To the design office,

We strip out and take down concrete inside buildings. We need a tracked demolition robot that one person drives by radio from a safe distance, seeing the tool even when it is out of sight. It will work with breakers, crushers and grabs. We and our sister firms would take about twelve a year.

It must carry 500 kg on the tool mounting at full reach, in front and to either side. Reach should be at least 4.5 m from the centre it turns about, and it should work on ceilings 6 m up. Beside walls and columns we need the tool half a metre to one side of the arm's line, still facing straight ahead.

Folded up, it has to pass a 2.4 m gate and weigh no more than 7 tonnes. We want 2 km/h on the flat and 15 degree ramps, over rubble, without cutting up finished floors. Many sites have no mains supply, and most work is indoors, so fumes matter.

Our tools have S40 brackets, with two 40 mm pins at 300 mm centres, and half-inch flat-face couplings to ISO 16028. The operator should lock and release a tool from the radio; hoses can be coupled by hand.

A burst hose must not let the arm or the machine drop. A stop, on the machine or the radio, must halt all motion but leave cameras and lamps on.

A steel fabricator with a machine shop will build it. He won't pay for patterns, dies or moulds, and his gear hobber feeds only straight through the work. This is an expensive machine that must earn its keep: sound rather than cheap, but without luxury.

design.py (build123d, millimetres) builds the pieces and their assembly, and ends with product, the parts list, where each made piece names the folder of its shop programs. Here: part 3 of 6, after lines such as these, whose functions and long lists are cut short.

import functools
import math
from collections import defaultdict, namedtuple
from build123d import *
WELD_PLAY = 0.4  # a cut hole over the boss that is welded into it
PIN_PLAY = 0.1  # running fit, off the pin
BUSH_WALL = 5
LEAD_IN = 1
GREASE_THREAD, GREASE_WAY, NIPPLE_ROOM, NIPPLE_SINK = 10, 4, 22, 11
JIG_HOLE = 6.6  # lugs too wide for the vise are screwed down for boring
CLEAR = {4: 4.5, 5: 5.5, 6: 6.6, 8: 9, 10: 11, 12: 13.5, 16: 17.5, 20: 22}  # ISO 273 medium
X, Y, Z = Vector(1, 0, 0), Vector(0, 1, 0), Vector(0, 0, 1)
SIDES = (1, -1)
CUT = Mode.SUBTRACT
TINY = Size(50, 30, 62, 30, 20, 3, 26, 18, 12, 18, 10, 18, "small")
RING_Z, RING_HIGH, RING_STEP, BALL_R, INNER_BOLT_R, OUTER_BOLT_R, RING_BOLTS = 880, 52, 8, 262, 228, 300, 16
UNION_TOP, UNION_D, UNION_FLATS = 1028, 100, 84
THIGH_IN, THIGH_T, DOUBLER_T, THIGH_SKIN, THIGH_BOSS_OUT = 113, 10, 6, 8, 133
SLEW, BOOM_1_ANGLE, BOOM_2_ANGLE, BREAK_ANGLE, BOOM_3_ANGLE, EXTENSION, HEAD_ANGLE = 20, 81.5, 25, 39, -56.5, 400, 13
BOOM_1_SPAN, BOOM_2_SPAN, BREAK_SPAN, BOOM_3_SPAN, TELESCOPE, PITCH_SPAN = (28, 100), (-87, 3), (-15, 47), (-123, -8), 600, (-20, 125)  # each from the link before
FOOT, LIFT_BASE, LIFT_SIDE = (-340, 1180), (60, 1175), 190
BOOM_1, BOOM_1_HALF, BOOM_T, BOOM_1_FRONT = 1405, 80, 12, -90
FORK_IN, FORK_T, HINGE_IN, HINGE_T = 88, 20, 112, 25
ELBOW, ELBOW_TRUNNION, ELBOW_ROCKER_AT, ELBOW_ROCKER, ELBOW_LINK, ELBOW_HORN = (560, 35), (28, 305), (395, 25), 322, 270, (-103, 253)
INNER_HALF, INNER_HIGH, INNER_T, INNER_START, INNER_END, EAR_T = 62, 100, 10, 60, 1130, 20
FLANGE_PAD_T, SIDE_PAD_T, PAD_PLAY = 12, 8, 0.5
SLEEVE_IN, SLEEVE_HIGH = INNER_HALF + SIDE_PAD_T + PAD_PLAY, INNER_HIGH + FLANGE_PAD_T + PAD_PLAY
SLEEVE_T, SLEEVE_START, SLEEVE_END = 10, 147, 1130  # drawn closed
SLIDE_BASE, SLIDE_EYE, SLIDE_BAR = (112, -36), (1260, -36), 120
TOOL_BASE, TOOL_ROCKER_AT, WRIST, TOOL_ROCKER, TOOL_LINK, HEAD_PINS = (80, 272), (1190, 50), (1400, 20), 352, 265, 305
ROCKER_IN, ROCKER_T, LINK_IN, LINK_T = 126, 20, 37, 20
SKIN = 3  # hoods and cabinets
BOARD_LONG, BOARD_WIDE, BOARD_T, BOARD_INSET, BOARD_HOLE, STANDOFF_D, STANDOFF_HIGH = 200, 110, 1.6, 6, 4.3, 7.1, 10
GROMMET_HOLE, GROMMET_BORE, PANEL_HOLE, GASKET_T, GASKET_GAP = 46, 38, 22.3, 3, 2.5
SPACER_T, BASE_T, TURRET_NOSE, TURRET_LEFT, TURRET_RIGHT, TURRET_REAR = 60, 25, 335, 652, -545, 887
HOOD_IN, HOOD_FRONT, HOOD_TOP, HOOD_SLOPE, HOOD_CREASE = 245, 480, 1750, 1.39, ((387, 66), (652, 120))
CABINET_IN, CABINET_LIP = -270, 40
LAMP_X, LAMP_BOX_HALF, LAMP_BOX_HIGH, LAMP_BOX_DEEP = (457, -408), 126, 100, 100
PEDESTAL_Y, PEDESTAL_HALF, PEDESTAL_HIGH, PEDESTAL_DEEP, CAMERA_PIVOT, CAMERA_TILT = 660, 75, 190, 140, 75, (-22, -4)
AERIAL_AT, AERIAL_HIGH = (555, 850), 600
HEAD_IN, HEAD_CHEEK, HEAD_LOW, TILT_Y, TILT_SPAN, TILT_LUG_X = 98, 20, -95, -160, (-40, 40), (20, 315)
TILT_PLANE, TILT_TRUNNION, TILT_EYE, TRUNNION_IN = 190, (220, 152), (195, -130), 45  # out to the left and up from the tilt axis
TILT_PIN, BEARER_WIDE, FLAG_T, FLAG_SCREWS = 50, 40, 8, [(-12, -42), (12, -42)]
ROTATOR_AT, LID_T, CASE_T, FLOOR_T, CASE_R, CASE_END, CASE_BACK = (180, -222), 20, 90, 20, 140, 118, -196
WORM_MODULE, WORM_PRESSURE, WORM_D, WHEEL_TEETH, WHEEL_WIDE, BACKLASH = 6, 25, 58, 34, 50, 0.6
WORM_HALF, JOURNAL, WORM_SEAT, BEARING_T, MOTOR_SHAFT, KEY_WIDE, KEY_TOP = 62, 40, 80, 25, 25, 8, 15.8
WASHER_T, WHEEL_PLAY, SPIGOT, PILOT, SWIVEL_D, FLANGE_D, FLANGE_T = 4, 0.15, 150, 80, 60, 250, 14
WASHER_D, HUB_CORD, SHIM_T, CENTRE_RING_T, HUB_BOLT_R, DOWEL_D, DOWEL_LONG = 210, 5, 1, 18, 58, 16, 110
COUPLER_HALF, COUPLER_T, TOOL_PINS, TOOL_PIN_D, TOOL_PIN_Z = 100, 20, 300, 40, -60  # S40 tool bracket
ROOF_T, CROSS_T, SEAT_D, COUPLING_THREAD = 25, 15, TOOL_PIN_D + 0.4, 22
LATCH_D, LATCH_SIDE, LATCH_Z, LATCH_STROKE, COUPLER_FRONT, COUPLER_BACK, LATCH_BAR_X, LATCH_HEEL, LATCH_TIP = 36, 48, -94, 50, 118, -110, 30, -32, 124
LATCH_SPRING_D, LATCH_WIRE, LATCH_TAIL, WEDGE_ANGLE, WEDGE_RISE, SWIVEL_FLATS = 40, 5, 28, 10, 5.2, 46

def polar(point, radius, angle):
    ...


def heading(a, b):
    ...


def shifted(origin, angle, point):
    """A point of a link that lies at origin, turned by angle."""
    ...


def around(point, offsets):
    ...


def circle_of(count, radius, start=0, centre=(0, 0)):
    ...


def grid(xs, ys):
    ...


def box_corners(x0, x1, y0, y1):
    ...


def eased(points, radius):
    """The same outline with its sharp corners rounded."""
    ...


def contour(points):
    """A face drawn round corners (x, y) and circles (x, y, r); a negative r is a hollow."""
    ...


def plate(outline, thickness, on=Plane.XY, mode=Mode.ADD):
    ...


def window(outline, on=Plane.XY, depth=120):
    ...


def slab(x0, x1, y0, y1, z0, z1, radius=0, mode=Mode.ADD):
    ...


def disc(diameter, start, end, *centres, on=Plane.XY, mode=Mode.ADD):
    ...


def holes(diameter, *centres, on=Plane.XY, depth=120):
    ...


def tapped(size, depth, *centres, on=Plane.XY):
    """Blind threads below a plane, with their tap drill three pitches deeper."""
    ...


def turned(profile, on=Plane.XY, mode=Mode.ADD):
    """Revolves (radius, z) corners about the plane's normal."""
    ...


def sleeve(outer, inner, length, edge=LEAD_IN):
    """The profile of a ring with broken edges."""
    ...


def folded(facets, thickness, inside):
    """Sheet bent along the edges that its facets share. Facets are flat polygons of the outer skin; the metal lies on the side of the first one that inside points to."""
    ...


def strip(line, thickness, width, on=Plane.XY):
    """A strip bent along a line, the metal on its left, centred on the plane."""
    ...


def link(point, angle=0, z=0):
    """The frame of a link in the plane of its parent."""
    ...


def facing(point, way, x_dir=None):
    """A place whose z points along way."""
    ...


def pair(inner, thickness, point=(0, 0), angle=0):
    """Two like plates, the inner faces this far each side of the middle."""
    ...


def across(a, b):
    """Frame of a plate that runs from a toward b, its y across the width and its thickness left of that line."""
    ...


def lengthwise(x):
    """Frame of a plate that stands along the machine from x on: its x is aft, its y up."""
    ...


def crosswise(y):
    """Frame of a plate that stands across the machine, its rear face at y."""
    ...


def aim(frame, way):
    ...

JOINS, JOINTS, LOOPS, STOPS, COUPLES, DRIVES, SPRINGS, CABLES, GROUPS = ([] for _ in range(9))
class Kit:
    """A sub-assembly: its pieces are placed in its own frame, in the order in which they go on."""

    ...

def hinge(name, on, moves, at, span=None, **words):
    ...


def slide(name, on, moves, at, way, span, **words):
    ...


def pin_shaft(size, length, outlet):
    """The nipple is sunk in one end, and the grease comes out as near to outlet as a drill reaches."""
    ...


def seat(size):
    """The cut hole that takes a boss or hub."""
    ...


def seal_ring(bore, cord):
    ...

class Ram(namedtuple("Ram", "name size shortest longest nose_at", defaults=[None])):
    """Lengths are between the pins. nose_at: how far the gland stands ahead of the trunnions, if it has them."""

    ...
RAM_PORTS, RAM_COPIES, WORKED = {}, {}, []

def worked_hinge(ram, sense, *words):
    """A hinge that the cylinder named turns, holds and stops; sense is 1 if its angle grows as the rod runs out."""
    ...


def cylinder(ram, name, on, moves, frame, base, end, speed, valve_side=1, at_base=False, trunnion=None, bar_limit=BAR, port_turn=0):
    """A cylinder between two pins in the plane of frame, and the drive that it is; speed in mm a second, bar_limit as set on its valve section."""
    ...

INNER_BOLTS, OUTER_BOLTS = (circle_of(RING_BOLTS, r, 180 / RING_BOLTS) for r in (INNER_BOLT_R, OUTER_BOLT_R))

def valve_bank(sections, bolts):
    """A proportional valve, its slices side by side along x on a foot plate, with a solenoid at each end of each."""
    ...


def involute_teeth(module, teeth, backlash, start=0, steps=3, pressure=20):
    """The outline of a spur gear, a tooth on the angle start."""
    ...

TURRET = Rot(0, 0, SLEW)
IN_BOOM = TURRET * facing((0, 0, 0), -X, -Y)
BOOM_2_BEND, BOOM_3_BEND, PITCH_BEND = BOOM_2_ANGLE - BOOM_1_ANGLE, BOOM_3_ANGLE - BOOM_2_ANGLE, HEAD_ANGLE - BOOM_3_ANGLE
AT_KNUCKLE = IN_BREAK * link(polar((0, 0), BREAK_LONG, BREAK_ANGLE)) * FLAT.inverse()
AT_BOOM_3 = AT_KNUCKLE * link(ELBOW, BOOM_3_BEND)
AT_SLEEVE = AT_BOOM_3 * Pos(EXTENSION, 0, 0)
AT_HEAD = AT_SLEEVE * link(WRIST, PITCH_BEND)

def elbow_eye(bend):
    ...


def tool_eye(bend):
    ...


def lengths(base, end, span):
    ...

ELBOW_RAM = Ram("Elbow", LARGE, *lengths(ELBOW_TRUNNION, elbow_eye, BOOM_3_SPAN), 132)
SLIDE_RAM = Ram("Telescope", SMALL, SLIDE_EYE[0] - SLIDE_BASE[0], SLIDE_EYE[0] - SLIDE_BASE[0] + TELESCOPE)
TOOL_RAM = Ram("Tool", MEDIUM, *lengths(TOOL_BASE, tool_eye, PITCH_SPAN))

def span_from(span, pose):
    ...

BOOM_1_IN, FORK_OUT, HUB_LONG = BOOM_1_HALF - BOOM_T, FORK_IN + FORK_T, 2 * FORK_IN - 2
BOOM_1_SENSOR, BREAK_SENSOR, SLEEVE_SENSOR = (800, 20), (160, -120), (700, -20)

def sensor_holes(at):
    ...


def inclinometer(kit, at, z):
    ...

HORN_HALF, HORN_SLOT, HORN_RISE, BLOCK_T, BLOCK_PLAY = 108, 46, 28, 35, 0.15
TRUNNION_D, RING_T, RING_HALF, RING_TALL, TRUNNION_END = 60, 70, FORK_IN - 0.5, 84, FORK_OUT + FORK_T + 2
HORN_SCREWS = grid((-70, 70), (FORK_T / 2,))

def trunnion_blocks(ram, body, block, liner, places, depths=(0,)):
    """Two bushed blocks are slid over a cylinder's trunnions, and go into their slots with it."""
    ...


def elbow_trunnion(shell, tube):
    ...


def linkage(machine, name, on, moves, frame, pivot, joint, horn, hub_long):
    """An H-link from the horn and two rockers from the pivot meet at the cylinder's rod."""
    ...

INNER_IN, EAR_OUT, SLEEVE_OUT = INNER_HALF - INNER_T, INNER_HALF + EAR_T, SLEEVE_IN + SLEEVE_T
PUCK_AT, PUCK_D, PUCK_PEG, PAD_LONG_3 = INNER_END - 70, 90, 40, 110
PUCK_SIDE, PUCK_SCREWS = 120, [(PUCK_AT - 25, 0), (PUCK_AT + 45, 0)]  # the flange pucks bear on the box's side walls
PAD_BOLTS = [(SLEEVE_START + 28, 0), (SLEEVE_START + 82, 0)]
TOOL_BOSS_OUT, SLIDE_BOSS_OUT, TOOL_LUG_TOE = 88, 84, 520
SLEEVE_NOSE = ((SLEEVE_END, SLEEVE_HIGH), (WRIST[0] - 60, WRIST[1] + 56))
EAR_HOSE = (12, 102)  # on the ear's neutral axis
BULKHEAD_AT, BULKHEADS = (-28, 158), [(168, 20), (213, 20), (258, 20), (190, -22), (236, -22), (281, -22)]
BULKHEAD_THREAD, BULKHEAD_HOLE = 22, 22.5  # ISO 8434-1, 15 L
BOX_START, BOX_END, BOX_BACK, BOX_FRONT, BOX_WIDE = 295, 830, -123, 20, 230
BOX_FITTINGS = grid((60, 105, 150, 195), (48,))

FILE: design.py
BOX_VALVE_BOLTS, BOX_SCREWS = grid((BOX_START + 150, BOX_END - 90), (70, 170)), (BOX_START + 60, BOX_END - 60)


def make_inner_side():
    with BuildPart() as part:
        plate([(0, 0, 68), (INNER_START, -INNER_HIGH), (INNER_END, -INNER_HIGH), (INNER_END, INNER_HIGH), (INNER_START, INNER_HIGH)], INNER_T)
        holes(seat(60))
        holes(seat(40), SLIDE_BASE)
        holes(PUCK_PEG + 0.4, (PUCK_AT, 0))
    return part.part


def make_inner_flange():
    with BuildPart() as part:
        slab(INNER_START + 5, INNER_END, -INNER_IN, INNER_IN, 0, INNER_T)
        holes(8, *PUCK_SCREWS)
    return part.part


def make_inner_ear():
    with BuildPart() as part:
        plate([(0, 0, 72), (INNER_START, -INNER_HIGH), (SLEEVE_START - 4, -INNER_HIGH), (SLEEVE_START - 4, INNER_HIGH), (*ELBOW_HORN, 52)], EAR_T)
        holes(seat(60))
        holes(seat(40), SLIDE_BASE)
        holes(seat(50), ELBOW_HORN)
        holes(40, EAR_HOSE)
    return part.part


def make_ear_bridge():
    with BuildPart() as part:
        slab(0, 95, -INNER_HALF, INNER_HALF, 0, INNER_T)
    return part.part


def make_bulkhead_bar():
    with BuildPart() as part:
        plate([(0, -45), (305, -45), (305, 45), (0, 45)], INNER_T)
        holes(BULKHEAD_HOLE, *BULKHEADS)
    return part.part


def make_bulkhead_fitting():
    r = BULKHEAD_THREAD / 2
    with BuildPart() as part:
        plate(circle_of(6, 16), 12)
        turned([(0, -72), (9.8, -72), (9.8, -36), (8.5, -36), (8.5, -30), (9.8, -30), (9.8, -22), (r, -22), (r, 16), (13, 16), (13, 30), (9, 30), (9, 36), (13, 36), (13, 70), (0, 70)])
        holes(12)
    return part.part


def make_bulkhead_nut():
    with BuildPart() as part:
        plate(circle_of(6, 30 / math.sqrt(3)), 8)
        holes(BULKHEAD_THREAD)
    return part.part


def bulkheads(kit, face, points):
    """Unions through a 10 mm plate, each with a lock nut behind it."""
    kit.screws("Bulkhead fitting", face, points, 120)
    kit.screws("Bulkhead nut", face * facing((0, 0, -INNER_T), -Z, X), [(x, -y) for x, y in points], 66)


def make_side_puck():
    high = SIDE_PAD_T
    with BuildPart() as part:
        turned([(0, 1 - INNER_T), (PUCK_PEG / 2, 1 - INNER_T), (PUCK_PEG / 2, 0), (PUCK_D / 2, 0), (PUCK_D / 2, high - LEAD_IN), (PUCK_D / 2 - LEAD_IN, high), (0, high)])
    return part.part


def make_flange_puck():
    with BuildPart() as part:
        slab(INNER_END - PUCK_SIDE, INNER_END, -PUCK_SIDE / 2, PUCK_SIDE / 2, 0, FLANGE_PAD_T, 4)
        holes(13.4, *PUCK_SCREWS)  # the heads of two screws peg it
    return part.part


def wear_pad(wide, thick):
    with BuildPart() as part:
        slab(SLEEVE_START, SLEEVE_START + PAD_LONG_3, -wide / 2, wide / 2, 0, thick, 4)
        holes(10.5, *PAD_BOLTS)  # the ends of two bolts in the sleeve peg it
    return part.part


def make_flange_pad():
    return wear_pad(PUCK_SIDE, FLANGE_PAD_T)


def make_side_pad():
    return wear_pad(170, SIDE_PAD_T)


def make_sleeve_side():
    with BuildPart() as part:
        high = SLEEVE_HIGH + BOOM_T + 5
        plate([(SLEEVE_START, -high), (SLEEVE_END, -high), (*WRIST, 66), (SLEEVE_END + 60, high), (TOOL_LUG_TOE, high + 200, -200), (*TOOL_BASE, 56), (SLEEVE_START - 60, high - 10, -60), (SLEEVE_START, 0)], SLEEVE_T)
        holes(seat(50), WRIST, TOOL_ROCKER_AT, TOOL_BASE)
        holes(seat(40), SLIDE_EYE)
        holes(10, *PAD_BOLTS)
        sensor_holes(SLEEVE_SENSOR)
    return part.part


def make_sleeve_flange():
    with BuildPart() as part:
        slab(SLEEVE_START, SLEEVE_END, -SLEEVE_IN, SLEEVE_IN, 0, BOOM_T)
        holes(10, *PAD_BOLTS)
        holes(42, (SLEEVE_END - 170, 0))  # for greasing the box
    return part.part


def make_sleeve_doubler():
    with BuildPart() as part:
        slab(SLEEVE_END - 400, SLEEVE_END - 120, -55, 55, 0, DOUBLER_T, 8)
        holes(42, (SLEEVE_END - 170, 0))
    return part.part


def make_sleeve_nose():
    with BuildPart() as part:
        slab(2, math.dist(*SLEEVE_NOSE), -SLEEVE_IN, SLEEVE_IN, 0, SLEEVE_T)
    return part.part


def make_tool_cylinder_lug():
    """Doubles the horn of the sleeve's side."""
    with BuildPart() as part:
        low = SLEEVE_HIGH + BOOM_T
        plate([(*TOOL_BASE, 53), (SLEEVE_START + 4, low), (TOOL_LUG_TOE - 70, low), (TOOL_LUG_TOE - 70, low + 10)], BOOM_T)
        holes(seat(50), TOOL_BASE)
    return part.part


def make_valve_box_back():
    with BuildPart() as part:
        slab(BOX_START, BOX_END, 0, BOX_WIDE - 3, 0, BOOM_T)
        holes(10, *BOX_VALVE_BOLTS)
        tapped(6, 14, *((x, BOOM_T / 2) for x in BOX_SCREWS), on=Plane(facing((0, BOX_WIDE - 3, BOOM_T), Y, X)))
    return part.part


def make_valve_box_top():
    with BuildPart() as part:
        slab(0, BOX_WIDE - 3, 0, BOX_FRONT - BOX_BACK - BOOM_T - 4, 0, INNER_T)
        holes(BULKHEAD_HOLE, *BOX_FITTINGS)
    return part.part


def make_valve_box_cover():
    with BuildPart() as part:
        high = BOX_FRONT - BOX_BACK
        front = [(BOX_END, BOX_WIDE, high), (BOX_START + 170, BOX_WIDE, high), (BOX_START + 170, 2, high), (BOX_END, 2, high), (BOX_END, BOX_WIDE - 12, high)]
        apron = [*front[3:], (BOX_END + 45, BOX_WIDE - 12, high - 60), (BOX_END + 45, 2, high - 60)]
        folded([[(BOX_START, BOX_WIDE, 0), (BOX_END, BOX_WIDE, 0), *front[:2], (BOX_START, BOX_WIDE, high)], front, apron], 3, -Y)
        holes(CLEAR[6], *((x, BOOM_T / 2) for x in BOX_SCREWS), on=Plane(crosswise(BOX_WIDE)), depth=10)
    return part.part


def make_head_valve():
    return valve_bank(3, BOX_VALVE_BOLTS)


IN_VALVE_BOX = facing((0, BOX_BACK, -SLEEVE_OUT), Y, X)


def boom_3(machine):
    inner = Kit("inner box", "boom 3", AT_BOOM_3)
    on_flange = lambda y, side: facing((0, side * y, 0), Y * side, X)
    on_side = lambda z, side: facing((0, 0, side * z), Z * side, X)
    flanges = [inner.put("Inner flange", on_flange(INNER_HIGH - INNER_T, -1))]
    sides = inner.both("Inner side", pair(INNER_IN, INNER_T), weld=flanges[0])
    inner.put("Inner flange", on_flange(INNER_HIGH - INNER_T, 1), Y, 60, weld=sides)
    ears = [inner.put("Inner ear", at, Z * s, 60, weld=side) for at, s, side in zip(pair(INNER_HALF, EAR_T), SIDES, sides)]
    inner.put("Ear bridge", across((INNER_START - 20, INNER_HIGH + 8), (INNER_START - 90, INNER_HIGH + 60)), Y, 200, weld=ears)
    tube = inner.hub(Location(), 60, HUB_LONG, ears)
    inner.collar("elbow horn", link(ELBOW_HORN, 45), 50, 2 * (EAR_OUT + 6), inner.bosses(ELBOW_HORN, 50, INNER_HALF, EAR_OUT + 6, ears)[0])
    inner.bosses(SLIDE_BASE, 40, 30, INNER_HALF, sides)
    bars = [facing((*BULKHEAD_AT, s * EAR_OUT), -X, Z * s) for s in SIDES]
    for at, s, ear in zip(bars, SIDES, ears):
        inner.put("Bulkhead bar", at, Z * s, 60, weld=ear)
    inner.bushes(tube, Location(), 60, HUB_LONG)
    for at in bars:
        bulkheads(inner, at * Pos(0, 0, INNER_T), BULKHEADS)
    inner.fit(cylinder(SLIDE_RAM, "telescope", "boom 3", "sleeve", AT_BOOM_3, SLIDE_BASE, shifted(SLIDE_EYE, 0, (EXTENSION, 0)), 150, bar_limit=SLIDE_BAR), X, 1100)
    inner.capped_pin(link(SLIDE_BASE), 40, 2 * INNER_HALF)  # the telescope's eyes don't turn, so its two pins need no lock
    for s in SIDES:
        inner.screws("Socket screw M8x10", on_flange(INNER_HIGH, s), PUCK_SCREWS, 25)
        inner.put("Flange puck", on_flange(INNER_HIGH, s), Y * s, 40)
        inner.put("Side puck", on_side(INNER_HALF, s) * Pos(PUCK_AT, 0, 0), Z * s, 40)

    outer = Kit("sleeve", "sleeve", AT_SLEEVE)
    low = outer.put("Sleeve flange", on_flange(SLEEVE_HIGH, -1))
    sides = outer.both("Sleeve side", pair(SLEEVE_IN, SLEEVE_T), weld=low)
    top = outer.put("Sleeve flange", on_flange(SLEEVE_HIGH, 1), Y, 60, weld=sides)
    outer.put("Sleeve doubler", on_flange(SLEEVE_HIGH + BOOM_T, 1), Y, 60, weld=top)
    for at, side in zip(pair(SLEEVE_IN - BOOM_T, BOOM_T), sides):
        outer.put("Tool cylinder lug", at, Y, 250, weld=[top, side])
    outer.collar("tool base", link(TOOL_BASE, 90), 50, 2 * TOOL_BOSS_OUT, outer.bosses(TOOL_BASE, 50, LINK_IN, TOOL_BOSS_OUT, sides)[0])
    outer.bosses(SLIDE_EYE, 40, 30, SLIDE_BOSS_OUT, sides)
    outer.put(f"Boss 50x{2 * ROCKER_IN - 4}", link(TOOL_ROCKER_AT, -90, 2 - ROCKER_IN), Z, 300, weld=sides)
    tube = outer.hub(link(WRIST), 50, 2 * HEAD_IN - 2, sides)
    outer.put("Sleeve nose", across(*SLEEVE_NOSE), Y, 60, weld=sides)
    back = outer.put("Valve box back", IN_VALVE_BOX, -Z, 60, weld=sides[1])
    box_top = IN_VALVE_BOX * facing((BOX_START, 0, BOOM_T), X, Y)
    outer.put("Valve box top", box_top, -Z, 300, weld=[back, sides[1]])
    outer.bushes(tube, link(WRIST), 50, 2 * HEAD_IN - 2)
    bulkheads(outer, IN_VALVE_BOX * facing((BOX_START, 0, BOOM_T), -X, Y), [(x, -y) for x, y in BOX_FITTINGS])
    outer.put("Head valve", IN_VALVE_BOX * Pos(0, 0, BOOM_T), Y, 200)
    outer.screws("Bolt M10x20", IN_VALVE_BOX * Pos(0, 0, BOOM_T + 10), BOX_VALVE_BOLTS)
    outer.put("Valve box cover", IN_VALVE_BOX, -Z, 300)
    outer.screws("Button screw M6x12", IN_VALVE_BOX * facing((0, BOX_WIDE, BOOM_T / 2), Y, X), grid(BOX_SCREWS, (0,)))
    inclinometer(outer, SLEEVE_SENSOR, SLEEVE_OUT)
    inner.fit(outer, X, 1400)
    moved = Pos(EXTENSION, 0, 0)
    for s in SIDES:
        for pad, on, wall, thick, through, screw in (("Flange pad", on_flange, SLEEVE_HIGH, FLANGE_PAD_T, BOOM_T, "Bolt M10x20"), ("Side pad", on_side, SLEEVE_IN, SIDE_PAD_T, SLEEVE_T, "Bolt M10x16")):
            inner.put(pad, moved * on(wall - thick, s), -X, 130, "sleeve")
            inner.screws(screw, moved * on(wall + through, s), PAD_BOLTS, 40, "sleeve")
    inner.capped_pin(moved * link(SLIDE_EYE), 40, 2 * SLIDE_BOSS_OUT, "sleeve")
    machine.fit(inner, Vector(*polar((0, 0), 1, -BOOM_3_BEND)), 400)
    machine.pin("boom 3")
    worked_hinge("elbow", -1, "boom 3", "knuckle", "boom 3", AT_BOOM_3, span_from(BOOM_3_SPAN, BOOM_3_BEND))
    slide("telescope", "boom 3", "sleeve", AT_SLEEVE, X, (-EXTENSION, TELESCOPE - EXTENSION))
    WORKED.append((JOINTS[-1], "telescope", 1))

    joint = elbow_eye(BOOM_3_BEND)
    ram = cylinder(ELBOW_RAM, "elbow", "knuckle", "elbow rocker", AT_KNUCKLE, ELBOW_TRUNNION, joint, 65, at_base=True, trunnion=elbow_trunnion)
    blocks = [AT_KNUCKLE * at for at in pair(FORK_IN, 2 * FORK_T, ELBOW_TRUNNION)]
    trunnion_blocks(ram, "knuckle", "Horn cap", f"Bush {TRUNNION_D}x{FORK_T}", blocks, (0, FORK_T))
    machine.fit(ram, Vector(aim(ram.frame.inverse() * AT_KNUCKLE, Y)), 200)
    for at, z in grid(blocks, (FORK_T, 2 * FORK_T)):
        machine.screws("Socket screw M10x55", at * facing((0, HORN_RISE + BLOCK_T, z), Y, X), HORN_SCREWS, 70, "knuckle")
    linkage(machine, "Elbow", "knuckle", "boom 3", AT_KNUCKLE, ELBOW_ROCKER_AT, joint, shifted(ELBOW, BOOM_3_BEND, ELBOW_HORN), 2 * INNER_HALF - 2)
    machine.pin("elbow horn")
    machine.fit(cylinder(TOOL_RAM, "tool", "sleeve", "tool rocker", AT_SLEEVE, TOOL_BASE, tool_eye(PITCH_BEND), 120), Y, 300)
    machine.pin("tool base")


# ---------------------------------------------------------------- electrics
BOARD_SCREWS = grid((BOARD_INSET - BOARD_LONG / 2, 0, BOARD_LONG / 2 - BOARD_INSET), (BOARD_INSET - BOARD_WIDE / 2, BOARD_WIDE / 2 - BOARD_INSET))
CASE_SCREWS = [(-80, 0), (80, 0)]
COVER_SCREWS, COVER_GLANDS, COVER_HIGH = grid((-126, 126), (-45, 45)), [(-55, 0), (55, 0)], 62


def make_weld_nut():
    with BuildPart() as part:
        disc(18.5, 0, 2)  # ISO 21670
        plate(circle_of(6, 10 / math.sqrt(3)), 7)
        holes(6)
    return part.part


def weld_nuts(kit, sheet, at, points, aside=None):
    """Threads behind a 3 mm sheet; at lies on its face."""
    back = at * facing((0, 0, -SKIN), -Z, X)
    for k, (x, y) in enumerate(points):
        kit.put("Weld nut", back * Pos(x, -y), [Vector(aim(back, Z * 10)), aside] if aside else aim(back, Z), 10, beside=k > 0, weld=sheet)


def make_valve_driver():
    """Sixteen coil outputs on a CAN bus."""
    with BuildPart() as part:
        slab(-BOARD_LONG / 2, BOARD_LONG / 2, -BOARD_WIDE / 2, BOARD_WIDE / 2, 0, BOARD_T)
        holes(BOARD_HOLE, *BOARD_SCREWS)
    return part.part


def make_standoff():
    with BuildPart() as part:
        disc(STANDOFF_D, 0, STANDOFF_HIGH)
        holes(4)
    return part.part


def driver_board(kit, wall, at):
    """at lies on the face of a 3 mm wall."""
    for k, point in enumerate(BOARD_SCREWS):
        kit.put("Standoff", at * link(point, z=-SKIN), aim(at, Z), 20, beside=k > 0, press=wall)
    kit.put("Valve driver", at * Pos(0, 0, STANDOFF_HIGH - SKIN), aim(at, Z), 30)
    kit.screws("Button screw M4x8", at * Pos(0, 0, STANDOFF_HIGH - SKIN + BOARD_T), BOARD_SCREWS, 20)


def make_driver_cover():
    with BuildPart() as part:
        x, y = BOARD_LONG / 2 + 8, BOARD_WIDE / 2 + 8
        slab(-x - 28, x + 28, -y - 4, y + 4, 0, 5, 8)
        slab(-x - 4, x + 4, -y - 4, y + 4, 0, COVER_HIGH, 8)
        slab(-x, x, -y, y, 0, COVER_HIGH - 4, 4, CUT)
        disc(50, COVER_HIGH, COVER_HIGH + 12, *COVER_GLANDS)
        holes(GROMMET_BORE, *COVER_GLANDS)
        holes(CLEAR[6], *COVER_SCREWS)
    return part.part


def flanged_case(wide, high, plugs):
    with BuildPart() as part:
        slab(-92, 92, -20, 20, 0, 5, 6)
        slab(-68, 68, -wide / 2, wide / 2, 0, high, 8)
        disc(18, wide / 2, wide / 2 + 16, *((x, high / 2) for x in plugs), on=Plane.XZ)
        holes(CLEAR[6], *CASE_SCREWS)
    return part.part


def make_radio():
    return flanged_case(140, 60, (-45, -15, 15, 45))


def make_fuse_box():
    return flanged_case(70, 45, (-45, -15, 15, 45))


def make_stop_contactor():
    return flanged_case(60, 70, (-40, 0, 40))


def case(kit, piece, at):
    kit.put(piece, at, aim(at, Z), 30)
    kit.screws("Button screw M6x16", at * Pos(0, 0, 5), CASE_SCREWS, 25)

def make_grommet():
    with BuildPart() as part:
        bore, seat_r, lip = GROMMET_BORE / 2, GROMMET_HOLE / 2, GROMMET_HOLE / 2 + 4
        turned([(bore, -3), (seat_r, -3), (seat_r + 1.2, 0), (seat_r, 0), (seat_r, SKIN), (lip, SKIN), (lip, SKIN + 3), (bore, SKIN + 3)])
    return part.part


# ---------------------------------------------------------------- turret
SPACER_Z = RING_Z + RING_HIGH + RING_STEP
BASE_Z = SPACER_Z + SPACER_T
BASE_TOP, HOOD_SCREW_Z = BASE_Z + BASE_T, BASE_Z + BASE_T / 2
CREASE = [(x, y, HOOD_TOP - (HOOD_FRONT - y) * HOOD_SLOPE) for x, y in HOOD_CREASE]
CHIN = Plane((*HOOD_CREASE[0], HOOD_SCREW_Z), x_dir=polar((0, 0), 1, heading(*HOOD_CREASE)), z_dir=polar((0, 0), 1, heading(*HOOD_CREASE) - 90))
HOOD_SCREWS = [(CHIN, grid((50, 210), (0,))), (Plane(lengthwise(TURRET_LEFT + SKIN)), grid((200, 500, 800), (HOOD_SCREW_Z,))),
               (Plane(facing((0, TURRET_REAR + SKIN, 0), Y, -X)), grid((-580, -320), (HOOD_SCREW_Z,)))]
TURRET_VALVE_BOLTS, CABINET_BOLTS = grid((310, 590), (560, 700)), grid((-490, -325), (540, 830))
CABINET_Y = (HOOD_FRONT + TURRET_REAR) / 2
CABINET_WALL = facing((CABINET_IN - SKIN, CABINET_Y, 0), -X, -Y)
CABINET_BOARDS, CABINET_RADIO, CABINET_FUSES, CABINET_GROMMETS = grid((0,), (1300, 1440)), (0, 1620), (0, 1180), grid((-130, 130), (1100,))
DOOR_SCREWS = grid((HOOD_FRONT + 40, CABINET_Y, TURRET_REAR - 40), (BASE_TOP + 26, HOOD_TOP - 26))
HOOD_STUDS = grid((400, 520), (1085, 1130, 1290, 1405))  # screws that plug the fixing points of optional gear
LAMP_SCREWS, CAMERA_SCREWS = [(-60, 0), (60, 0)], [(-58, 0), (58, 0)]


def make_turret_spacer():
    with BuildPart() as part:
        disc(2 * OUTER_BOLT_R + 60, 0, SPACER_T)
        holes(2 * BALL_R)
        holes(CLEAR[16], *OUTER_BOLTS)
    return part.part


def make_turret_base():
    with BuildPart() as part:
        near, far = (tuple(CHIN.from_local_coords((run, 0, -SKIN)))[:2] for run in (0, math.dist(*HOOD_CREASE)))
        plate([(0, 0, TURRET_NOSE), near, far, (TURRET_LEFT, far[1] + 2), (TURRET_LEFT, TURRET_REAR), (TURRET_RIGHT, TURRET_REAR), (TURRET_RIGHT, HOOD_FRONT - 20)], BASE_T, Plane.XY.offset(BASE_Z))
        top = Plane.XY.offset(BASE_TOP)
        window(eased(box_corners(-UNION_FLATS / 2 - 0.5, UNION_FLATS / 2 + 0.5, -UNION_D / 2 - 6, UNION_D / 2 + 6), 6), top)  # turns the union
        holes(CLEAR[16], *OUTER_BOLTS, on=top)
        holes(10, *TURRET_VALVE_BOLTS, *CABINET_BOLTS, on=top)
        for face, points in HOOD_SCREWS:
            tapped(8, 18, *points, on=face.offset(-SKIN))
    return part.part


def make_turret_cheek():
    with BuildPart() as part:
        plate([(60, BASE_TOP), (60, BASE_TOP + 50), (*FOOT, 105), (-700, BASE_TOP + 95), (-700, BASE_TOP)], FORK_T)
        holes(seat(60), FOOT)
    return part.part


def make_turret_web():
    with BuildPart() as part:
        slab(-FORK_IN, FORK_IN, BASE_TOP, BASE_TOP + 110, 0, FORK_T)
    return part.part


def make_lift_lug():
    with BuildPart() as part:
        plate([(140, BASE_TOP), (*LIFT_BASE, 56), (-130, BASE_TOP)], HINGE_T)
        holes(50, LIFT_BASE)
        holes(JIG_HOLE, *grid((-60, 105), (BASE_TOP + 30,)))
    return part.part


def make_turret_back():
    with BuildPart() as part:
        slab(CABINET_IN + 2, HOOD_IN - 2, BASE_TOP, 1250, 0, 6)
    return part.part


def make_turret_valve():
    return valve_bank(7, TURRET_VALVE_BOLTS)


def make_hood():
    with BuildPart() as part:
        rear, brow = ([(x, y, HOOD_TOP) for x in (HOOD_IN, TURRET_LEFT)] for y in (TURRET_REAR + SKIN, HOOD_FRONT))
        down = lambda edge: [*edge, *((x, y, BASE_Z) for x, y, _ in reversed(edge))]
        folded([[*brow, *rear[::-1]], down(rear), [*brow, *CREASE[::-1]], down(CREASE)], SKIN, -Z)
        for face, points in HOOD_SCREWS[::2]:
            holes(CLEAR[8], *points, on=face, depth=10)
        holes(GROMMET_HOLE, (LAMP_X[0], PEDESTAL_Y), on=Plane.XY.offset(HOOD_TOP), depth=10)
        holes(16.5, AERIAL_AT, on=Plane.XY.offset(HOOD_TOP), depth=10)
    return part.part


def make_hood_side():
    with BuildPart() as part:
        _, y, z = CREASE[1]
        plate(eased([(y, BASE_Z), (TURRET_REAR + SKIN, BASE_Z), (TURRET_REAR + SKIN, HOOD_TOP), (HOOD_FRONT, HOOD_TOP), (y, z)], 3 * SKIN), SKIN)
        holes(CLEAR[8], *HOOD_SCREWS[1][1])
        holes(CLEAR[6], *HOOD_STUDS)
    return part.part


def make_cabinet():
    with BuildPart() as part:
        line = [(TURRET_RIGHT, BASE_TOP + CABINET_LIP), *box_corners(TURRET_RIGHT, CABINET_IN, BASE_TOP, HOOD_TOP), (TURRET_RIGHT, HOOD_TOP - CABINET_LIP)]
        strip(line, SKIN, TURRET_REAR - HOOD_FRONT - 2 * SKIN, Plane(crosswise(CABINET_Y)))
        wall = Plane(CABINET_WALL)
        holes(STANDOFF_D, *(p for at in CABINET_BOARDS for p in around(at, BOARD_SCREWS)), on=wall, depth=10)
        holes(CLEAR[6], *around(CABINET_RADIO, CASE_SCREWS), *around(CABINET_FUSES, CASE_SCREWS), on=wall, depth=10)
        holes(GROMMET_HOLE, *CABINET_GROMMETS, on=wall, depth=10)
        holes(CLEAR[6], *DOOR_SCREWS, on=Plane(lengthwise(TURRET_RIGHT)), depth=10)
        holes(CLEAR[10], *CABINET_BOLTS, on=Plane.XY.offset(BASE_TOP), depth=10)
        holes(GROMMET_HOLE, (LAMP_X[1], PEDESTAL_Y), on=Plane.XY.offset(HOOD_TOP), depth=10)
    return part.part


def make_cabinet_end():
    with BuildPart() as part:
        slab(TURRET_RIGHT, CABINET_IN, BASE_TOP, HOOD_TOP, 0, SKIN, 3 * SKIN)
    return part.part


def make_door_gasket():
    with BuildPart() as part:
        slab(HOOD_FRONT, TURRET_REAR, BASE_TOP + 4, HOOD_TOP - 4, 0, GASKET_T, 8)
        window(eased(box_corners(HOOD_FRONT + 12, TURRET_REAR - 12, BASE_TOP + CABINET_LIP, HOOD_TOP - CABINET_LIP), 6))
        holes(CLEAR[6], *DOOR_SCREWS)
    return part.part


def make_cabinet_door():
    with BuildPart() as part:
        slab(HOOD_FRONT, TURRET_REAR, BASE_TOP + 4, HOOD_TOP - 4, 0, SKIN, 8)
        holes(CLEAR[6], *DOOR_SCREWS)
    return part.part


def make_lamp_box():
    with BuildPart() as part:
        strip([(LAMP_BOX_HALF, 0), (LAMP_BOX_HALF, LAMP_BOX_HIGH), (-LAMP_BOX_HALF, LAMP_BOX_HIGH), (-LAMP_BOX_HALF, 0)], SKIN, LAMP_BOX_DEEP)
    return part.part


def make_lamp_box_back():
    with BuildPart() as part:
        slab(-LAMP_BOX_HALF, LAMP_BOX_HALF, 0, LAMP_BOX_HIGH, 0, SKIN, 3 * SKIN)
        holes(CLEAR[6], *around((0, LAMP_BOX_HIGH / 2), LAMP_SCREWS))
        holes(12, (0, LAMP_BOX_HIGH / 2))
    return part.part


def make_lamp():
    with BuildPart() as part:
        slab(-95, 95, -22, 22, 0, 72, 6)
        for x in range(-75, 76, 30):  # six reflectors
            turned([(0, 62), (5, 62), (13.5, 72), (0, 72)], Plane((x, 0, 0)), CUT)
        tapped(6, 12, *LAMP_SCREWS, on=Plane(facing((0, 0, 0), -Z, X)))
    return part.part


def make_camera_pedestal():
    with BuildPart() as part:
        strip([(LAMP_BOX_HALF, 0), (LAMP_BOX_HALF, LAMP_BOX_HIGH), (PEDESTAL_HALF, PEDESTAL_HIGH), (-PEDESTAL_HALF, PEDESTAL_HIGH), (-LAMP_BOX_HALF, LAMP_BOX_HIGH), (-LAMP_BOX_HALF, 0)], SKIN, PEDESTAL_DEEP)
        top = Plane(facing((0, PEDESTAL_HIGH, 0), Y, X))
        holes(CLEAR[6], *CAMERA_SCREWS, on=top, depth=10)
        holes(20, on=top, depth=10)
    return part.part


def make_pedestal_face():
    with BuildPart() as part:
        plate([(LAMP_BOX_HALF, LAMP_BOX_HIGH), (PEDESTAL_HALF, PEDESTAL_HIGH), (-PEDESTAL_HALF, PEDESTAL_HIGH), (-LAMP_BOX_HALF, LAMP_BOX_HIGH)], SKIN)
    return part.part


def make_camera_foot():
    with BuildPart() as part:
        plate([(-58, 0, 10), (0, -1, 41), (58, 0, 10), (0, 1, 41)], 5)
        turned([(0, 5), (40, 5), (40, 24), (15, 24), (15, 30), (20, 30), (20, 34), (0, 34)])
        holes(CLEAR[6], *CAMERA_SCREWS)
    return part.part


def make_camera_yoke():
    with BuildPart() as part:
        slab(-52, 52, -34, 34, 24.1, 44, 12)
        turned([(0, 24), (15.1, 24), (15.1, 29.9), (20.1, 29.9), (20.1, 34.1), (0, 34.1)], mode=CUT)
        for x in (36, -52):
            plate([(-22, 44), (22, 44), (0, CAMERA_PIVOT, 20)], 16, Plane.YZ.offset(x))
        holes(16.2, (0, CAMERA_PIVOT), on=Plane.YZ)
    return part.part


def make_camera():
    """It looks along -y; the origin is on its tilt axis."""
    with BuildPart() as part:
        disc(16, -52, 52, on=Plane.YZ)
        plate([(0, 0, 22), (30, 42), (-30, 42)], 71.8, Plane.YZ.offset(-35.9))
        plate(eased(box_corners(-42, 42, 40, 112), 14), 240, Plane.XZ.offset(-120))
        plate([(-47, 84), (-47, 106), (-34, 118), (34, 118), (47, 106), (47, 84), (42, 84), (42, 102), (31, 111), (-31, 111), (-42, 102), (-42, 84)], 270, Plane.XZ.offset(-115))  # sun shield
        plate(eased(box_corners(-27, 27, 52, 98), 6), 10, Plane.XZ.offset(115), CUT)
    return part.part


def make_aerial():
    with BuildPart() as part:
        turned([(0, -22), (8, -22), (8, 0), (18, 0), (18, 70), (11, 85), (11, AERIAL_HIGH - 4), (7, AERIAL_HIGH), (0, AERIAL_HIGH)])
    return part.part


def lookout(kit, roof, name, x, tilt):
    """A lamp in its box and, behind it, a camera on its pedestal."""
    at = lambda y: Pos(x, 0, HOOD_TOP) * crosswise(y)
    back = HOOD_FRONT + 10 + LAMP_BOX_DEEP
    box = kit.put("Lamp box", at(back - LAMP_BOX_DEEP / 2), Z, 60, weld=roof)
    wall = kit.put("Lamp box back", at(back + SKIN), Z, 120, weld=[box, roof])
    stand = kit.put("Camera pedestal", at(back + SKIN + PEDESTAL_DEEP / 2), Z, 200, weld=[roof, wall])
    top = Pos(x, back + SKIN + PEDESTAL_DEEP / 2, HOOD_TOP + PEDESTAL_HIGH)
    weld_nuts(kit, stand, top, CAMERA_SCREWS, Y * PEDESTAL_DEEP)
    kit.put("Pedestal face", at(back + SKIN), Z, 120, weld=[stand, wall])
    kit.put("Lamp", at(back) * Pos(0, LAMP_BOX_HIGH / 2, 0), -Y, 120)
    kit.screws("Button screw M6x12", at(back + SKIN) * facing((0, LAMP_BOX_HIGH / 2, 0), -Z, X), LAMP_SCREWS, 40)
    kit.put("Grommet", Pos(x, PEDESTAL_Y, HOOD_TOP) * Rot(180, 0, 0), -Z, 20, snap=roof)
    foot, yoke = kit.unit([("Camera foot", None), ("Camera yoke", name + " yoke")], top, Z, 60)
    eye = kit.put("Camera", top * Pos(0, 0, CAMERA_PIVOT) * Rot(-tilt, 0, 0), body=name, beside=True)
    kit.screws("Button screw M6x16", top * Pos(0, 0, 5), CAMERA_SCREWS, 25)
    hinge(name + " pan", "turret", name + " yoke", kit.frame * top, (-120, 120))
    hinge(name + " tilt", name + " yoke", name, kit.frame * top * facing((0, 0, CAMERA_PIVOT), -X), span_from((-25, 25), tilt))
    DRIVES.extend({"joint": name + axis, "by": by, "rated": 3, "peak": 6, "speed": 40} for axis, by in ((" pan", [foot, yoke]), (" tilt", [yoke, eye])))


def turret(machine):
    kit, in_boom = Kit("turret", "turret", TURRET), TURRET.inverse() * IN_BOOM
    base = kit.put("Turret base")
    kit.put("Turret spacer", Pos(0, 0, SPACER_Z), -Z, 60, weld=base)
    cheeks = [kit.put("Turret cheek", in_boom * at, Z, 60, weld=base) for at in pair(FORK_IN, FORK_T)]
    kit.put("Turret web", crosswise(620), Z, 200, weld=[base, *cheeks])
    kit.put("Turret back", crosswise(TURRET_REAR), Z, 60, weld=base)
    eyes = [kit.put(f"Boss 60x{FORK_T + 14}", in_boom * at, -X * side, 60, weld=cheek) for at, side, cheek in zip(pair(FORK_IN, FORK_T + 14, FOOT), SIDES, cheeks)]
    kit.collar("boom 1", in_boom * link(FOOT, 90), 60, 2 * (FORK_OUT + 14), eyes[0])
    for name, side in zip(("right lift", "left lift"), SIDES):
        fork = in_boom * Pos(0, 0, side * LIFT_SIDE)
        lugs = [kit.put("Lift lug", fork * at, Z, 60, weld=base) for at in pair(LINK_IN, HINGE_T)]
        kit.collar(name, fork * link(LIFT_BASE) * Rot(90 - 90 * side, 0, 0), 50, 2 * (LINK_IN + HINGE_T), lugs[side < 0])
    machine.fit(kit, Z, 200)
    machine.screws("Socket screw M16x110", TURRET * Pos(0, 0, BASE_TOP), OUTER_BOLTS, 140, "turret")
    machine.put("Turret valve", TURRET * Pos(0, 0, BASE_TOP), Z, 100, "turret")
    machine.screws("Bolt M10x30", TURRET * Pos(0, 0, BASE_TOP + 10), TURRET_VALVE_BOLTS, 45, "turret")


def turret_covers(machine):
    kit = Kit("cabinet", "turret", TURRET)
    shell, jamb = kit.put("Cabinet"), [(-y, z) for y, z in DOOR_SCREWS]
    weld_nuts(kit, shell, CABINET_WALL, around(CABINET_RADIO, CASE_SCREWS) + around(CABINET_FUSES, CASE_SCREWS))
    weld_nuts(kit, shell, lengthwise(TURRET_RIGHT) * Rot(0, 180, 0), jamb)
    for y, side in ((TURRET_REAR, 1), (HOOD_FRONT + SKIN, -1)):
        kit.put("Cabinet end", crosswise(y), Y * side, 40, weld=shell)
    lookout(kit, shell, "right camera", LAMP_X[1], CAMERA_TILT[1])
    for point in CABINET_GROMMETS:
        kit.put("Grommet", CABINET_WALL * link(point) * Rot(180, 0, 0), X, 20, snap=shell)
    for point in CABINET_BOARDS:
        driver_board(kit, shell, CABINET_WALL * link(point))
    case(kit, "Radio", CABINET_WALL * link(CABINET_RADIO))
    case(kit, "Fuse box", CABINET_WALL * link(CABINET_FUSES))
    machine.fit(kit, -X, 400)
    machine.screws("Bolt M10x20", TURRET * Pos(0, 0, BASE_TOP + SKIN), CABINET_BOLTS, 70, "turret", -X * 320)
    door = TURRET * lengthwise(TURRET_RIGHT - GASKET_GAP - SKIN)
    machine.put("Door gasket", TURRET * lengthwise(TURRET_RIGHT - GASKET_T), aim(TURRET, -X), 40, "turret")
    machine.put("Cabinet door", door, aim(TURRET, -X), 40, "turret")
    machine.screws("Button screw M6x16", door * Rot(0, 180, 0), jamb, 40, "turret")

    kit = Kit("hood", "turret", TURRET)
    shell = kit.put("Hood")
    outside = lengthwise(TURRET_LEFT + SKIN)
    weld_nuts(kit, kit.put("Hood side", lengthwise(TURRET_LEFT), X, 40, weld=shell), outside, HOOD_STUDS)
    lookout(kit, shell, "left camera", LAMP_X[0], CAMERA_TILT[0])
    kit.screws("Button screw M6x12", outside, HOOD_STUDS, 25)
    kit.put("Aerial", Pos(*AERIAL_AT, HOOD_TOP), Z, 40)
    kit.put("Nut M16", facing((*AERIAL_AT, HOOD_TOP - SKIN), -Z), -Z, 40)
    machine.fit(kit, Z, 300)
    for face, points in HOOD_SCREWS:
        machine.screws("Button screw M8x16", TURRET * face.location, points, 40, "turret")


# ---------------------------------------------------------------- head: tilt yoke, rotator and coupler
IN_TILT = AT_HEAD * facing((0, TILT_Y, 0), X, -Z)
AT_ROTATOR = AT_HEAD * facing((*ROTATOR_AT, 0), Y, X)
HEAD_OUT, LID_V = HEAD_IN + HEAD_CHEEK, ROTATOR_AT[1] - TILT_Y
TILT_RAM = Ram("Tilt", TINY, *lengths(TILT_TRUNNION, lambda angle: shifted((0, 0), angle, TILT_EYE), TILT_SPAN), 96)
BRACKET_HALF, BRACKET_SLOT, BRACKET_RISE, CAP_BOLTS = 52, 28, 4, grid((-41, 41), (HINGE_T / 2,))
WHEEL_R = WORM_MODULE * WHEEL_TEETH / 2
WORM_LEAD, WORM_ANGLE = math.pi * WORM_MODULE, math.degrees(math.atan(WORM_MODULE / WORM_D))
WORM_AT = (-WHEEL_R - WORM_D / 2, -LID_T - CASE_T / 2)
FLOOR_Z = -LID_T - CASE_T
THRUST_Z, WHEEL_Z = FLOOR_Z + WASHER_T, WORM_AT[1] - WHEEL_WIDE / 2
SHOULDER_Z = FLOOR_Z - FLOOR_T - WASHER_T - WHEEL_PLAY
AT_COUPLER = AT_ROTATOR * Pos(0, 0, SHOULDER_Z - FLANGE_T)
CASE_BOX = box_corners(-CASE_END, CASE_END, CASE_BACK, 0)
LID_BOLTS = [*(polar((0, 0), CASE_R - 14, a) for a in (-33, -13, 13, 33, 70, 110, 147, 167, 193, 213)), (-45, CASE_BACK + 12), (45, CASE_BACK + 12)]
WORM_BOLTS, HUB_BOLTS, HUB_DOWELS, SWIVEL_BOLTS = grid((-40, 40), (-33, 33)), circle_of(8, HUB_BOLT_R), circle_of(2, HUB_BOLT_R, 22.5), circle_of(4, 40, 45)
TILT_GRIP = 2 * HINGE_T + BEARER_WIDE + 2
TILT_FORKS = (TILT_LUG_X[0], TILT_LUG_X[1] + HINGE_T - TILT_GRIP)  # each bearer stands between two lugs
WORM_ENDS = [facing((side * CASE_END, *WORM_AT), X * side, Y) for side in SIDES]
LATCHES, COUPLINGS = grid((-LATCH_SIDE, LATCH_SIDE), (LATCH_Z,)), grid((-52, 0, 52), (-20,))
COUPLER_IN, WORM_GREASE = COUPLER_HALF - COUPLER_T, (0, WORM_AT[0] - 20)


def make_head_cheek():
    with BuildPart() as part:
        plate([(0, 0, 54), (TILT_LUG_X[0] + 20, HEAD_LOW), (TILT_LUG_X[1] + 5, HEAD_LOW), (HEAD_PINS, 0, 54), (HEAD_PINS / 2 + 10, 270, -225)], HEAD_CHEEK)
        holes(seat(50), (0, 0), (HEAD_PINS, 0))
    return part.part


def make_tilt_bearer():
    with BuildPart() as part:
        top = -TILT_Y - 62
        plate([(0, 0, 48), (HEAD_IN, HEAD_LOW - TILT_Y), (HEAD_IN, top), (-HEAD_IN, top), (-HEAD_IN, HEAD_LOW - TILT_Y)], BEARER_WIDE)
        holes(TILT_PIN + 2 * BUSH_WALL)
    return part.part


def make_head_floor():
    with BuildPart() as part:
        slab(TILT_FORKS[0] + HINGE_T + 1 + BEARER_WIDE, TILT_FORKS[1] + HINGE_T + 1, -HEAD_IN, HEAD_IN, 0, BOOM_T)
        holes(70, (ROTATOR_AT[0], 0))
    return part.part


def make_trunnion_bracket():
    with BuildPart() as part:
        slab(HEAD_OUT - TILT_TRUNNION[0], BRACKET_RISE, -BRACKET_HALF, BRACKET_HALF, 0, HINGE_T)
        window([(0, 0, BRACKET_SLOT), (BRACKET_SLOT, 0, BRACKET_SLOT)])
        tapped(10, 24, *CAP_BOLTS, on=Plane.YZ.offset(BRACKET_RISE))
    return part.part


def make_trunnion_cap():
    with BuildPart() as part:
        top, nose = BRACKET_RISE + BLOCK_T, BRACKET_SLOT - BLOCK_PLAY
        plate([(0, 0, nose), (BRACKET_RISE, -nose), (BRACKET_RISE, -BRACKET_HALF), (top, -BRACKET_HALF), (top, BRACKET_HALF), (BRACKET_RISE, BRACKET_HALF), (BRACKET_RISE, nose)], HINGE_T)
        holes(30 + 2 * BUSH_WALL)
        holes(CLEAR[10], *CAP_BOLTS, on=Plane.YZ)
    return part.part


def make_tilt_trunnion_ring():
    with BuildPart() as part:
        slab(5 - TRUNNION_IN, TRUNNION_IN - 5, -38, 38, 0, HINGE_T, 18)
        holes(TINY.outer + WELD_PLAY)
    return part.part


def make_tilt_trunnion():
    with BuildPart() as part:
        r, end = (30 - PIN_PLAY) / 2, HINGE_T + 6
        turned([(0, 0), (12, 0), (18, 2), (18, 4.5), (r, 4.5), (r, end - 2), (r - LEAD_IN, end), (0, end)])
    return part.part


def tilt_trunnion(shell, tube):
    ring = shell.put("Tilt trunnion ring", facing((-HINGE_T / 2, 0, 0), X, Z), X, 200, weld=tube)
    for side in SIDES:
        shell.put("Tilt trunnion", facing((0, 0, side * (TRUNNION_IN - 5)), Z * side), Z * side, 40, weld=ring)


def make_rotator_lid():
    with BuildPart() as part:
        end, slot, reach = TILT_LUG_X[1] + HINGE_T + 2 - ROTATOR_AT[0], TILT_PLANE - ROTATOR_AT[0], TILT_EYE[0] + 33
        half = lambda s: [(s * CASE_END, CASE_BACK), (s * CASE_END, -100), (s * end, -72), (s * end, 72), (slot + s * 56, 150), (slot + s * 56, reach), (slot + s * 34, reach), (slot + s * 34, 150)]
        plate(eased(half(1) + half(-1)[::-1], 6), LID_T)
        holes(SWIVEL_D + 2)
        holes(CLEAR[12], *LID_BOLTS)
        holes(6, *SWIVEL_BOLTS)
        holes(GREASE_THREAD, WORM_GREASE)
    return part.part


def make_tilt_lug():
    with BuildPart() as part:
        plate([(-70, LID_V), (70, LID_V), (0, 0, 45)], HINGE_T)
        holes(TILT_PIN)
        holes(8, *FLAG_SCREWS)
    return part.part


def make_tilt_pin():
    with BuildPart() as part:
        pin_shaft(TILT_PIN, FLAG_T + TILT_GRIP, FLAG_T + TILT_GRIP // 2)
    return part.part


def make_pin_flag():
    with BuildPart() as part:
        plate([(0, 0, 32), *((*point, 12) for point in FLAG_SCREWS)], FLAG_T)
        holes(TILT_PIN + PIN_PLAY)
        holes(CLEAR[8], *FLAG_SCREWS)
    return part.part


def make_pin_handle():
    with BuildPart() as part:
        turned([(0, -10), (GREASE_THREAD / 2, -10), (GREASE_THREAD / 2, 0), (8, 0), (8, 20), (0, 20)])
        plate(eased(box_corners(-55, 55, 15, 62), 22), 10, Plane.XZ.offset(-5))
        window(eased(box_corners(-45, 45, 25, 52), 12), Plane.XZ)
    return part.part


def make_tilt_eye_lug():
    with BuildPart() as part:
        plate([(CASE_R + 6, LID_V - LID_T), (*TILT_EYE, 38), (TILT_EYE[0] + 30, LID_V - LID_T)], FORK_T)
        holes(seat(30), TILT_EYE)
    return part.part


def make_rotator_case():
    with BuildPart() as part:
        disc(2 * CASE_R, FLOOR_Z, -LID_T)
        plate(CASE_BOX, CASE_T, Plane.XY.offset(FLOOR_Z))
        holes(2 * (WHEEL_R + WORM_MODULE) + 6)
        window(eased(box_corners(-WORM_HALF - 6, WORM_HALF + 6, WORM_AT[0] - WORM_SEAT / 2 - 1, -60), 4))
        tapped(12, 24, *LID_BOLTS, on=Plane.XY.offset(-LID_T))
        for end in map(Plane, WORM_ENDS):
            disc(WORM_SEAT, WORM_HALF - CASE_END - 10, 0, on=end, mode=CUT)
            tapped(10, 22, *WORM_BOLTS, on=end)
    return part.part


def make_rotator_floor():
    with BuildPart() as part:
        disc(2 * CASE_R - 10, 0, FLOOR_T)
        slab(5 - CASE_END, CASE_END - 5, CASE_BACK + 5, 0, 0, FLOOR_T)
        holes(SPIGOT + 2 * BUSH_WALL)
        holes(JIG_HOLE, *grid((-80, 80), (-150,)), (0, 115))
    return part.part


def make_wear_washer():
    with BuildPart() as part:
        disc(WASHER_D, 0, WASHER_T)
        holes(SPIGOT + 0.6)
    return part.part


def hub_holes():
    holes(CLEAR[16], *HUB_BOLTS)
    holes(DOWEL_D, *HUB_DOWELS)


def make_hub_seal():
    return seal_ring(WASHER_D, HUB_CORD)


def make_hub_shim():
    """Picked from 0.4 to 2.3 thick to leave the hub 0.1 to 0.2 of end play."""
    with BuildPart() as part:
        disc(SPIGOT - 2, 0, SHIM_T)
        holes(PILOT + 0.5)
        holes(CLEAR[16], *HUB_BOLTS, *HUB_DOWELS)
    return part.part


def make_thrust_ring():
    """The tool hangs on it, over the upper wear washer."""
    with BuildPart() as part:
        turned(sleeve(2 * WHEEL_R - 6, PILOT, WHEEL_Z - THRUST_Z))
        hub_holes()
    return part.part


def make_centre_ring():
    """Takes the hub's screws, so that none is tapped into the bronze."""
    with BuildPart() as part:
        turned(sleeve(SPIGOT + 4, SWIVEL_D + 4, CENTRE_RING_T))
        holes(16, *HUB_BOLTS)
    return part.part


def make_hub_dowel():
    with BuildPart() as part:
        turned([(0, 0), (DOWEL_D / 2 - 0.5, 0), (DOWEL_D / 2, 2), (DOWEL_D / 2, DOWEL_LONG - 2), (DOWEL_D / 2 - 0.5, DOWEL_LONG), (0, DOWEL_LONG)])
    return part.part


def wheel_blank():
    bore, tip = PILOT / 2, WHEEL_R + WORM_MODULE
    return [(bore + LEAD_IN, 0), (tip, 0), (tip, WHEEL_WIDE), (bore, WHEEL_WIDE), (bore, LEAD_IN)]


def make_worm_wheel():
    """The hob runs straight through, so the teeth have no throat"""
    with BuildPart() as part:
        twist = math.degrees(WHEEL_WIDE * math.tan(math.radians(WORM_ANGLE)) / WHEEL_R)
        add(Solid.extrude_linear_with_rotation(contour(involute_teeth(WORM_MODULE, WHEEL_TEETH, BACKLASH / 2, -90 - twist / 2, 4, WORM_PRESSURE)), (0, 0, 0), (0, 0, WHEEL_WIDE), twist))
        turned([(0, 0), (PILOT / 2 + LEAD_IN, 0), (PILOT / 2, LEAD_IN), (PILOT / 2, WHEEL_WIDE), (0, WHEEL_WIDE)], mode=CUT)
        hub_holes()
    return part.part


def make_rotator_hub():
    with BuildPart() as part:
        bore, spigot, pilot, top = SWIVEL_D / 2, (SPIGOT - PIN_PLAY) / 2, (PILOT - PIN_PLAY) / 2, THRUST_Z - SHIM_T - SHOULDER_Z
        end = WHEEL_Z - SHOULDER_Z + 12
        turned([(bore, -FLANGE_T), (FLANGE_D / 2 - 2, -FLANGE_T), (FLANGE_D / 2, 2 - FLANGE_T), (FLANGE_D / 2, 0), (spigot, 0), (spigot, top - LEAD_IN), (spigot - LEAD_IN, top),
                (pilot, top), (pilot, end - LEAD_IN), (pilot - LEAD_IN, end), (bore + LEAD_IN, end), (bore, end - LEAD_IN)])
        hub_holes()
    return part.part


def worm_blank():
    bore, journal, tip, end = MOTOR_SHAFT / 2, JOURNAL / 2 + 0.01, WORM_D / 2 + WORM_MODULE, CASE_END - 2
    half = [(bore, end), (journal - LEAD_IN, end), (journal, end - LEAD_IN), (journal, WORM_HALF), (tip, WORM_HALF)]
    return [*((r, -z) for r, z in half), *half[::-1]]


def worm_gap(radius):
    """Half the width of the worm's groove."""
    return WORM_LEAD / 4 + BACKLASH / 4 + (radius - WORM_D / 2) * math.tan(math.radians(WORM_PRESSURE))


def make_worm():
    root, over = WORM_D / 2 - 1.25 * WORM_MODULE, WORM_D / 2 + WORM_MODULE + 0.5
    section = Face(Wire.make_polygon([(r, 0, side * worm_gap(r)) for r, side in ((root, -1), (over, -1), (over, 1), (root, 1))]))
    one_turn = Solid.sweep(section, Edge.make_helix(WORM_LEAD, WORM_LEAD, WORM_D / 2), is_frenet=True)
    with BuildPart() as part:
        turned(worm_blank())
        for k in range(-4, 4):
            add(Pos(0, 0, k * WORM_LEAD) * one_turn, mode=CUT)
        window(box_corners(0, KEY_TOP, -KEY_WIDE / 2, KEY_WIDE / 2))  # DIN 6885 keyway
    return part.part


def make_worm_washer():
    """Passes the worm's thrust to its bearing; faced to length to set their play."""
    with BuildPart() as part:
        turned(sleeve(JOURNAL + 14, JOURNAL + 0.2, CASE_END - BEARING_T - WORM_HALF, 0.5))
    return part.part


def make_worm_bearing_cup():
    with BuildPart() as part:
        turned([(30.05, 0), (WORM_SEAT / 2 - 1, 0), (WORM_SEAT / 2, 1), (WORM_SEAT / 2, 18), (WORM_SEAT / 2 - 1, 19), (35.05, 19)])
    return part.part


def make_worm_bearing_cone():
    with BuildPart() as part:
        turned([(JOURNAL / 2, 1.9), (30.5, 1.9), (35, 19), (35, 23), (27, 23), (27, BEARING_T), (JOURNAL / 2 + 1, BEARING_T), (JOURNAL / 2, BEARING_T - 1)])
    return part.part


def make_worm_cover():
    with BuildPart() as part:
        slab(-51, 51, -44, 44, 0, BOOM_T, 10)
        holes(CLEAR[10], *WORM_BOLTS)
    return part.part


def make_rotator_motor():
    with BuildPart() as part:
        slab(-51, 51, -44, 44, 0, BOOM_T, 10)
        turned([(0, BOOM_T), (31, BOOM_T), (31, 50), (39, 56), (39, 112), (43, 112), (43, 138), (40, 141), (0, 141)])
        slab(-30, 30, 0, 40, 62, 106)
        for point in circle_of(7, 26):
            plate(circle_of(6, 6.5, centre=point), 5, Plane.XY.offset(141))
        turned([(0, 0), (MOTOR_SHAFT / 2 + 0.05, 0), (MOTOR_SHAFT / 2 + 0.05, 20), (18.1, 20), (18.1, 40), (0, 40)], mode=CUT)
        holes(CLEAR[10], *WORM_BOLTS, depth=BOOM_T)
        disc(18, BOOM_T, 150, *WORM_BOLTS, mode=CUT)
        tapped(8, 12, (-20, -85), (20, -85), on=Plane(facing((0, 40, 0), Y, X)))
    return part.part


def make_rotator_motor_shaft():
    with BuildPart() as part:
        turned([(0, -45), (MOTOR_SHAFT / 2 - 1, -45), (MOTOR_SHAFT / 2 - 0.02, -44), (MOTOR_SHAFT / 2 - 0.02, 20.1), (18, 20.1), (18, 39.9), (0, 39.9)])
        slab(0, KEY_TOP - 0.3, 0.02 - KEY_WIDE / 2, KEY_WIDE / 2 - 0.02, -40, -8)
    return part.part


def make_motor_valve():
    with BuildPart() as part:
        slab(-38, 38, -22, 22, 0, 34, 3)
        for x in (38, -72):
            plate(circle_of(6, 10, centre=(0, 17)), 34, Plane.YZ.offset(x))
        holes(CLEAR[8], (-20, 0), (20, 0))
    return part.part


def make_swivel_stem():
    with BuildPart() as part:
        turned([(0, -120), (24, -120), (24, -110), (20, -110), (20, 0), (48, 0), (48, 8), (28, 8), (28, 34), (0, 34)])
        holes(CLEAR[6], *SWIVEL_BOLTS)
    return part.part


def make_swivel_sleeve():
    with BuildPart() as part:
        r, low = SWIVEL_D / 2 - 0.15, SHOULDER_Z - FLANGE_T - ROOF_T
        turned([(0, low), (r - 1, low), (r, low + 1), (r, -20), (20.05, -20), (20.05, -109.9), (24.05, -109.9), (24.05, -120.1), (0, -120.1)])
        for side in SIDES:  # the coupler's roof turns it by these flats
            slab(side * SWIVEL_FLATS / 2, side * SWIVEL_D, -SWIVEL_D, SWIVEL_D, low, low + ROOF_T, mode=CUT)
    return part.part


def make_coupler_side():
    """The tool is hooked by its rear pin, and its front pin swings up past the front edge, which stays within 280 of the hook."""
    with BuildPart() as part:
        pin_x, seat_r = TOOL_PINS / 2, SEAT_D / 2
        plate([(166, -8, 8), (168, -48), (pin_x - 10, TOOL_PIN_Z), (pin_x - seat_r - 1, TOOL_PIN_Z), (COUPLER_FRONT + 4, -115), (COUPLER_FRONT - 1, -135), (-150, -132, 12), (-216, -102, 10), (-196, -10, 10)], COUPLER_T)
        holes(SEAT_D, (pin_x, TOOL_PIN_Z), (-pin_x, TOOL_PIN_Z))
        window([(-pin_x, TOOL_PIN_Z - seat_r - 1), (-pin_x, TOOL_PIN_Z + seat_r + 1), (-260, TOOL_PIN_Z + 32), (-260, TOOL_PIN_Z - 24)])
    return part.part


def make_coupler_roof():
    with BuildPart() as part:
        slab(COUPLER_BACK - CROSS_T, 76, -COUPLER_IN, COUPLER_IN, 0, ROOF_T)
        window(eased(box_corners(-SWIVEL_FLATS / 2 - 0.4, SWIVEL_FLATS / 2 + 0.4, -SWIVEL_D / 2 - 1, SWIVEL_D / 2 + 1), 6))
        hub_holes()
    return part.part
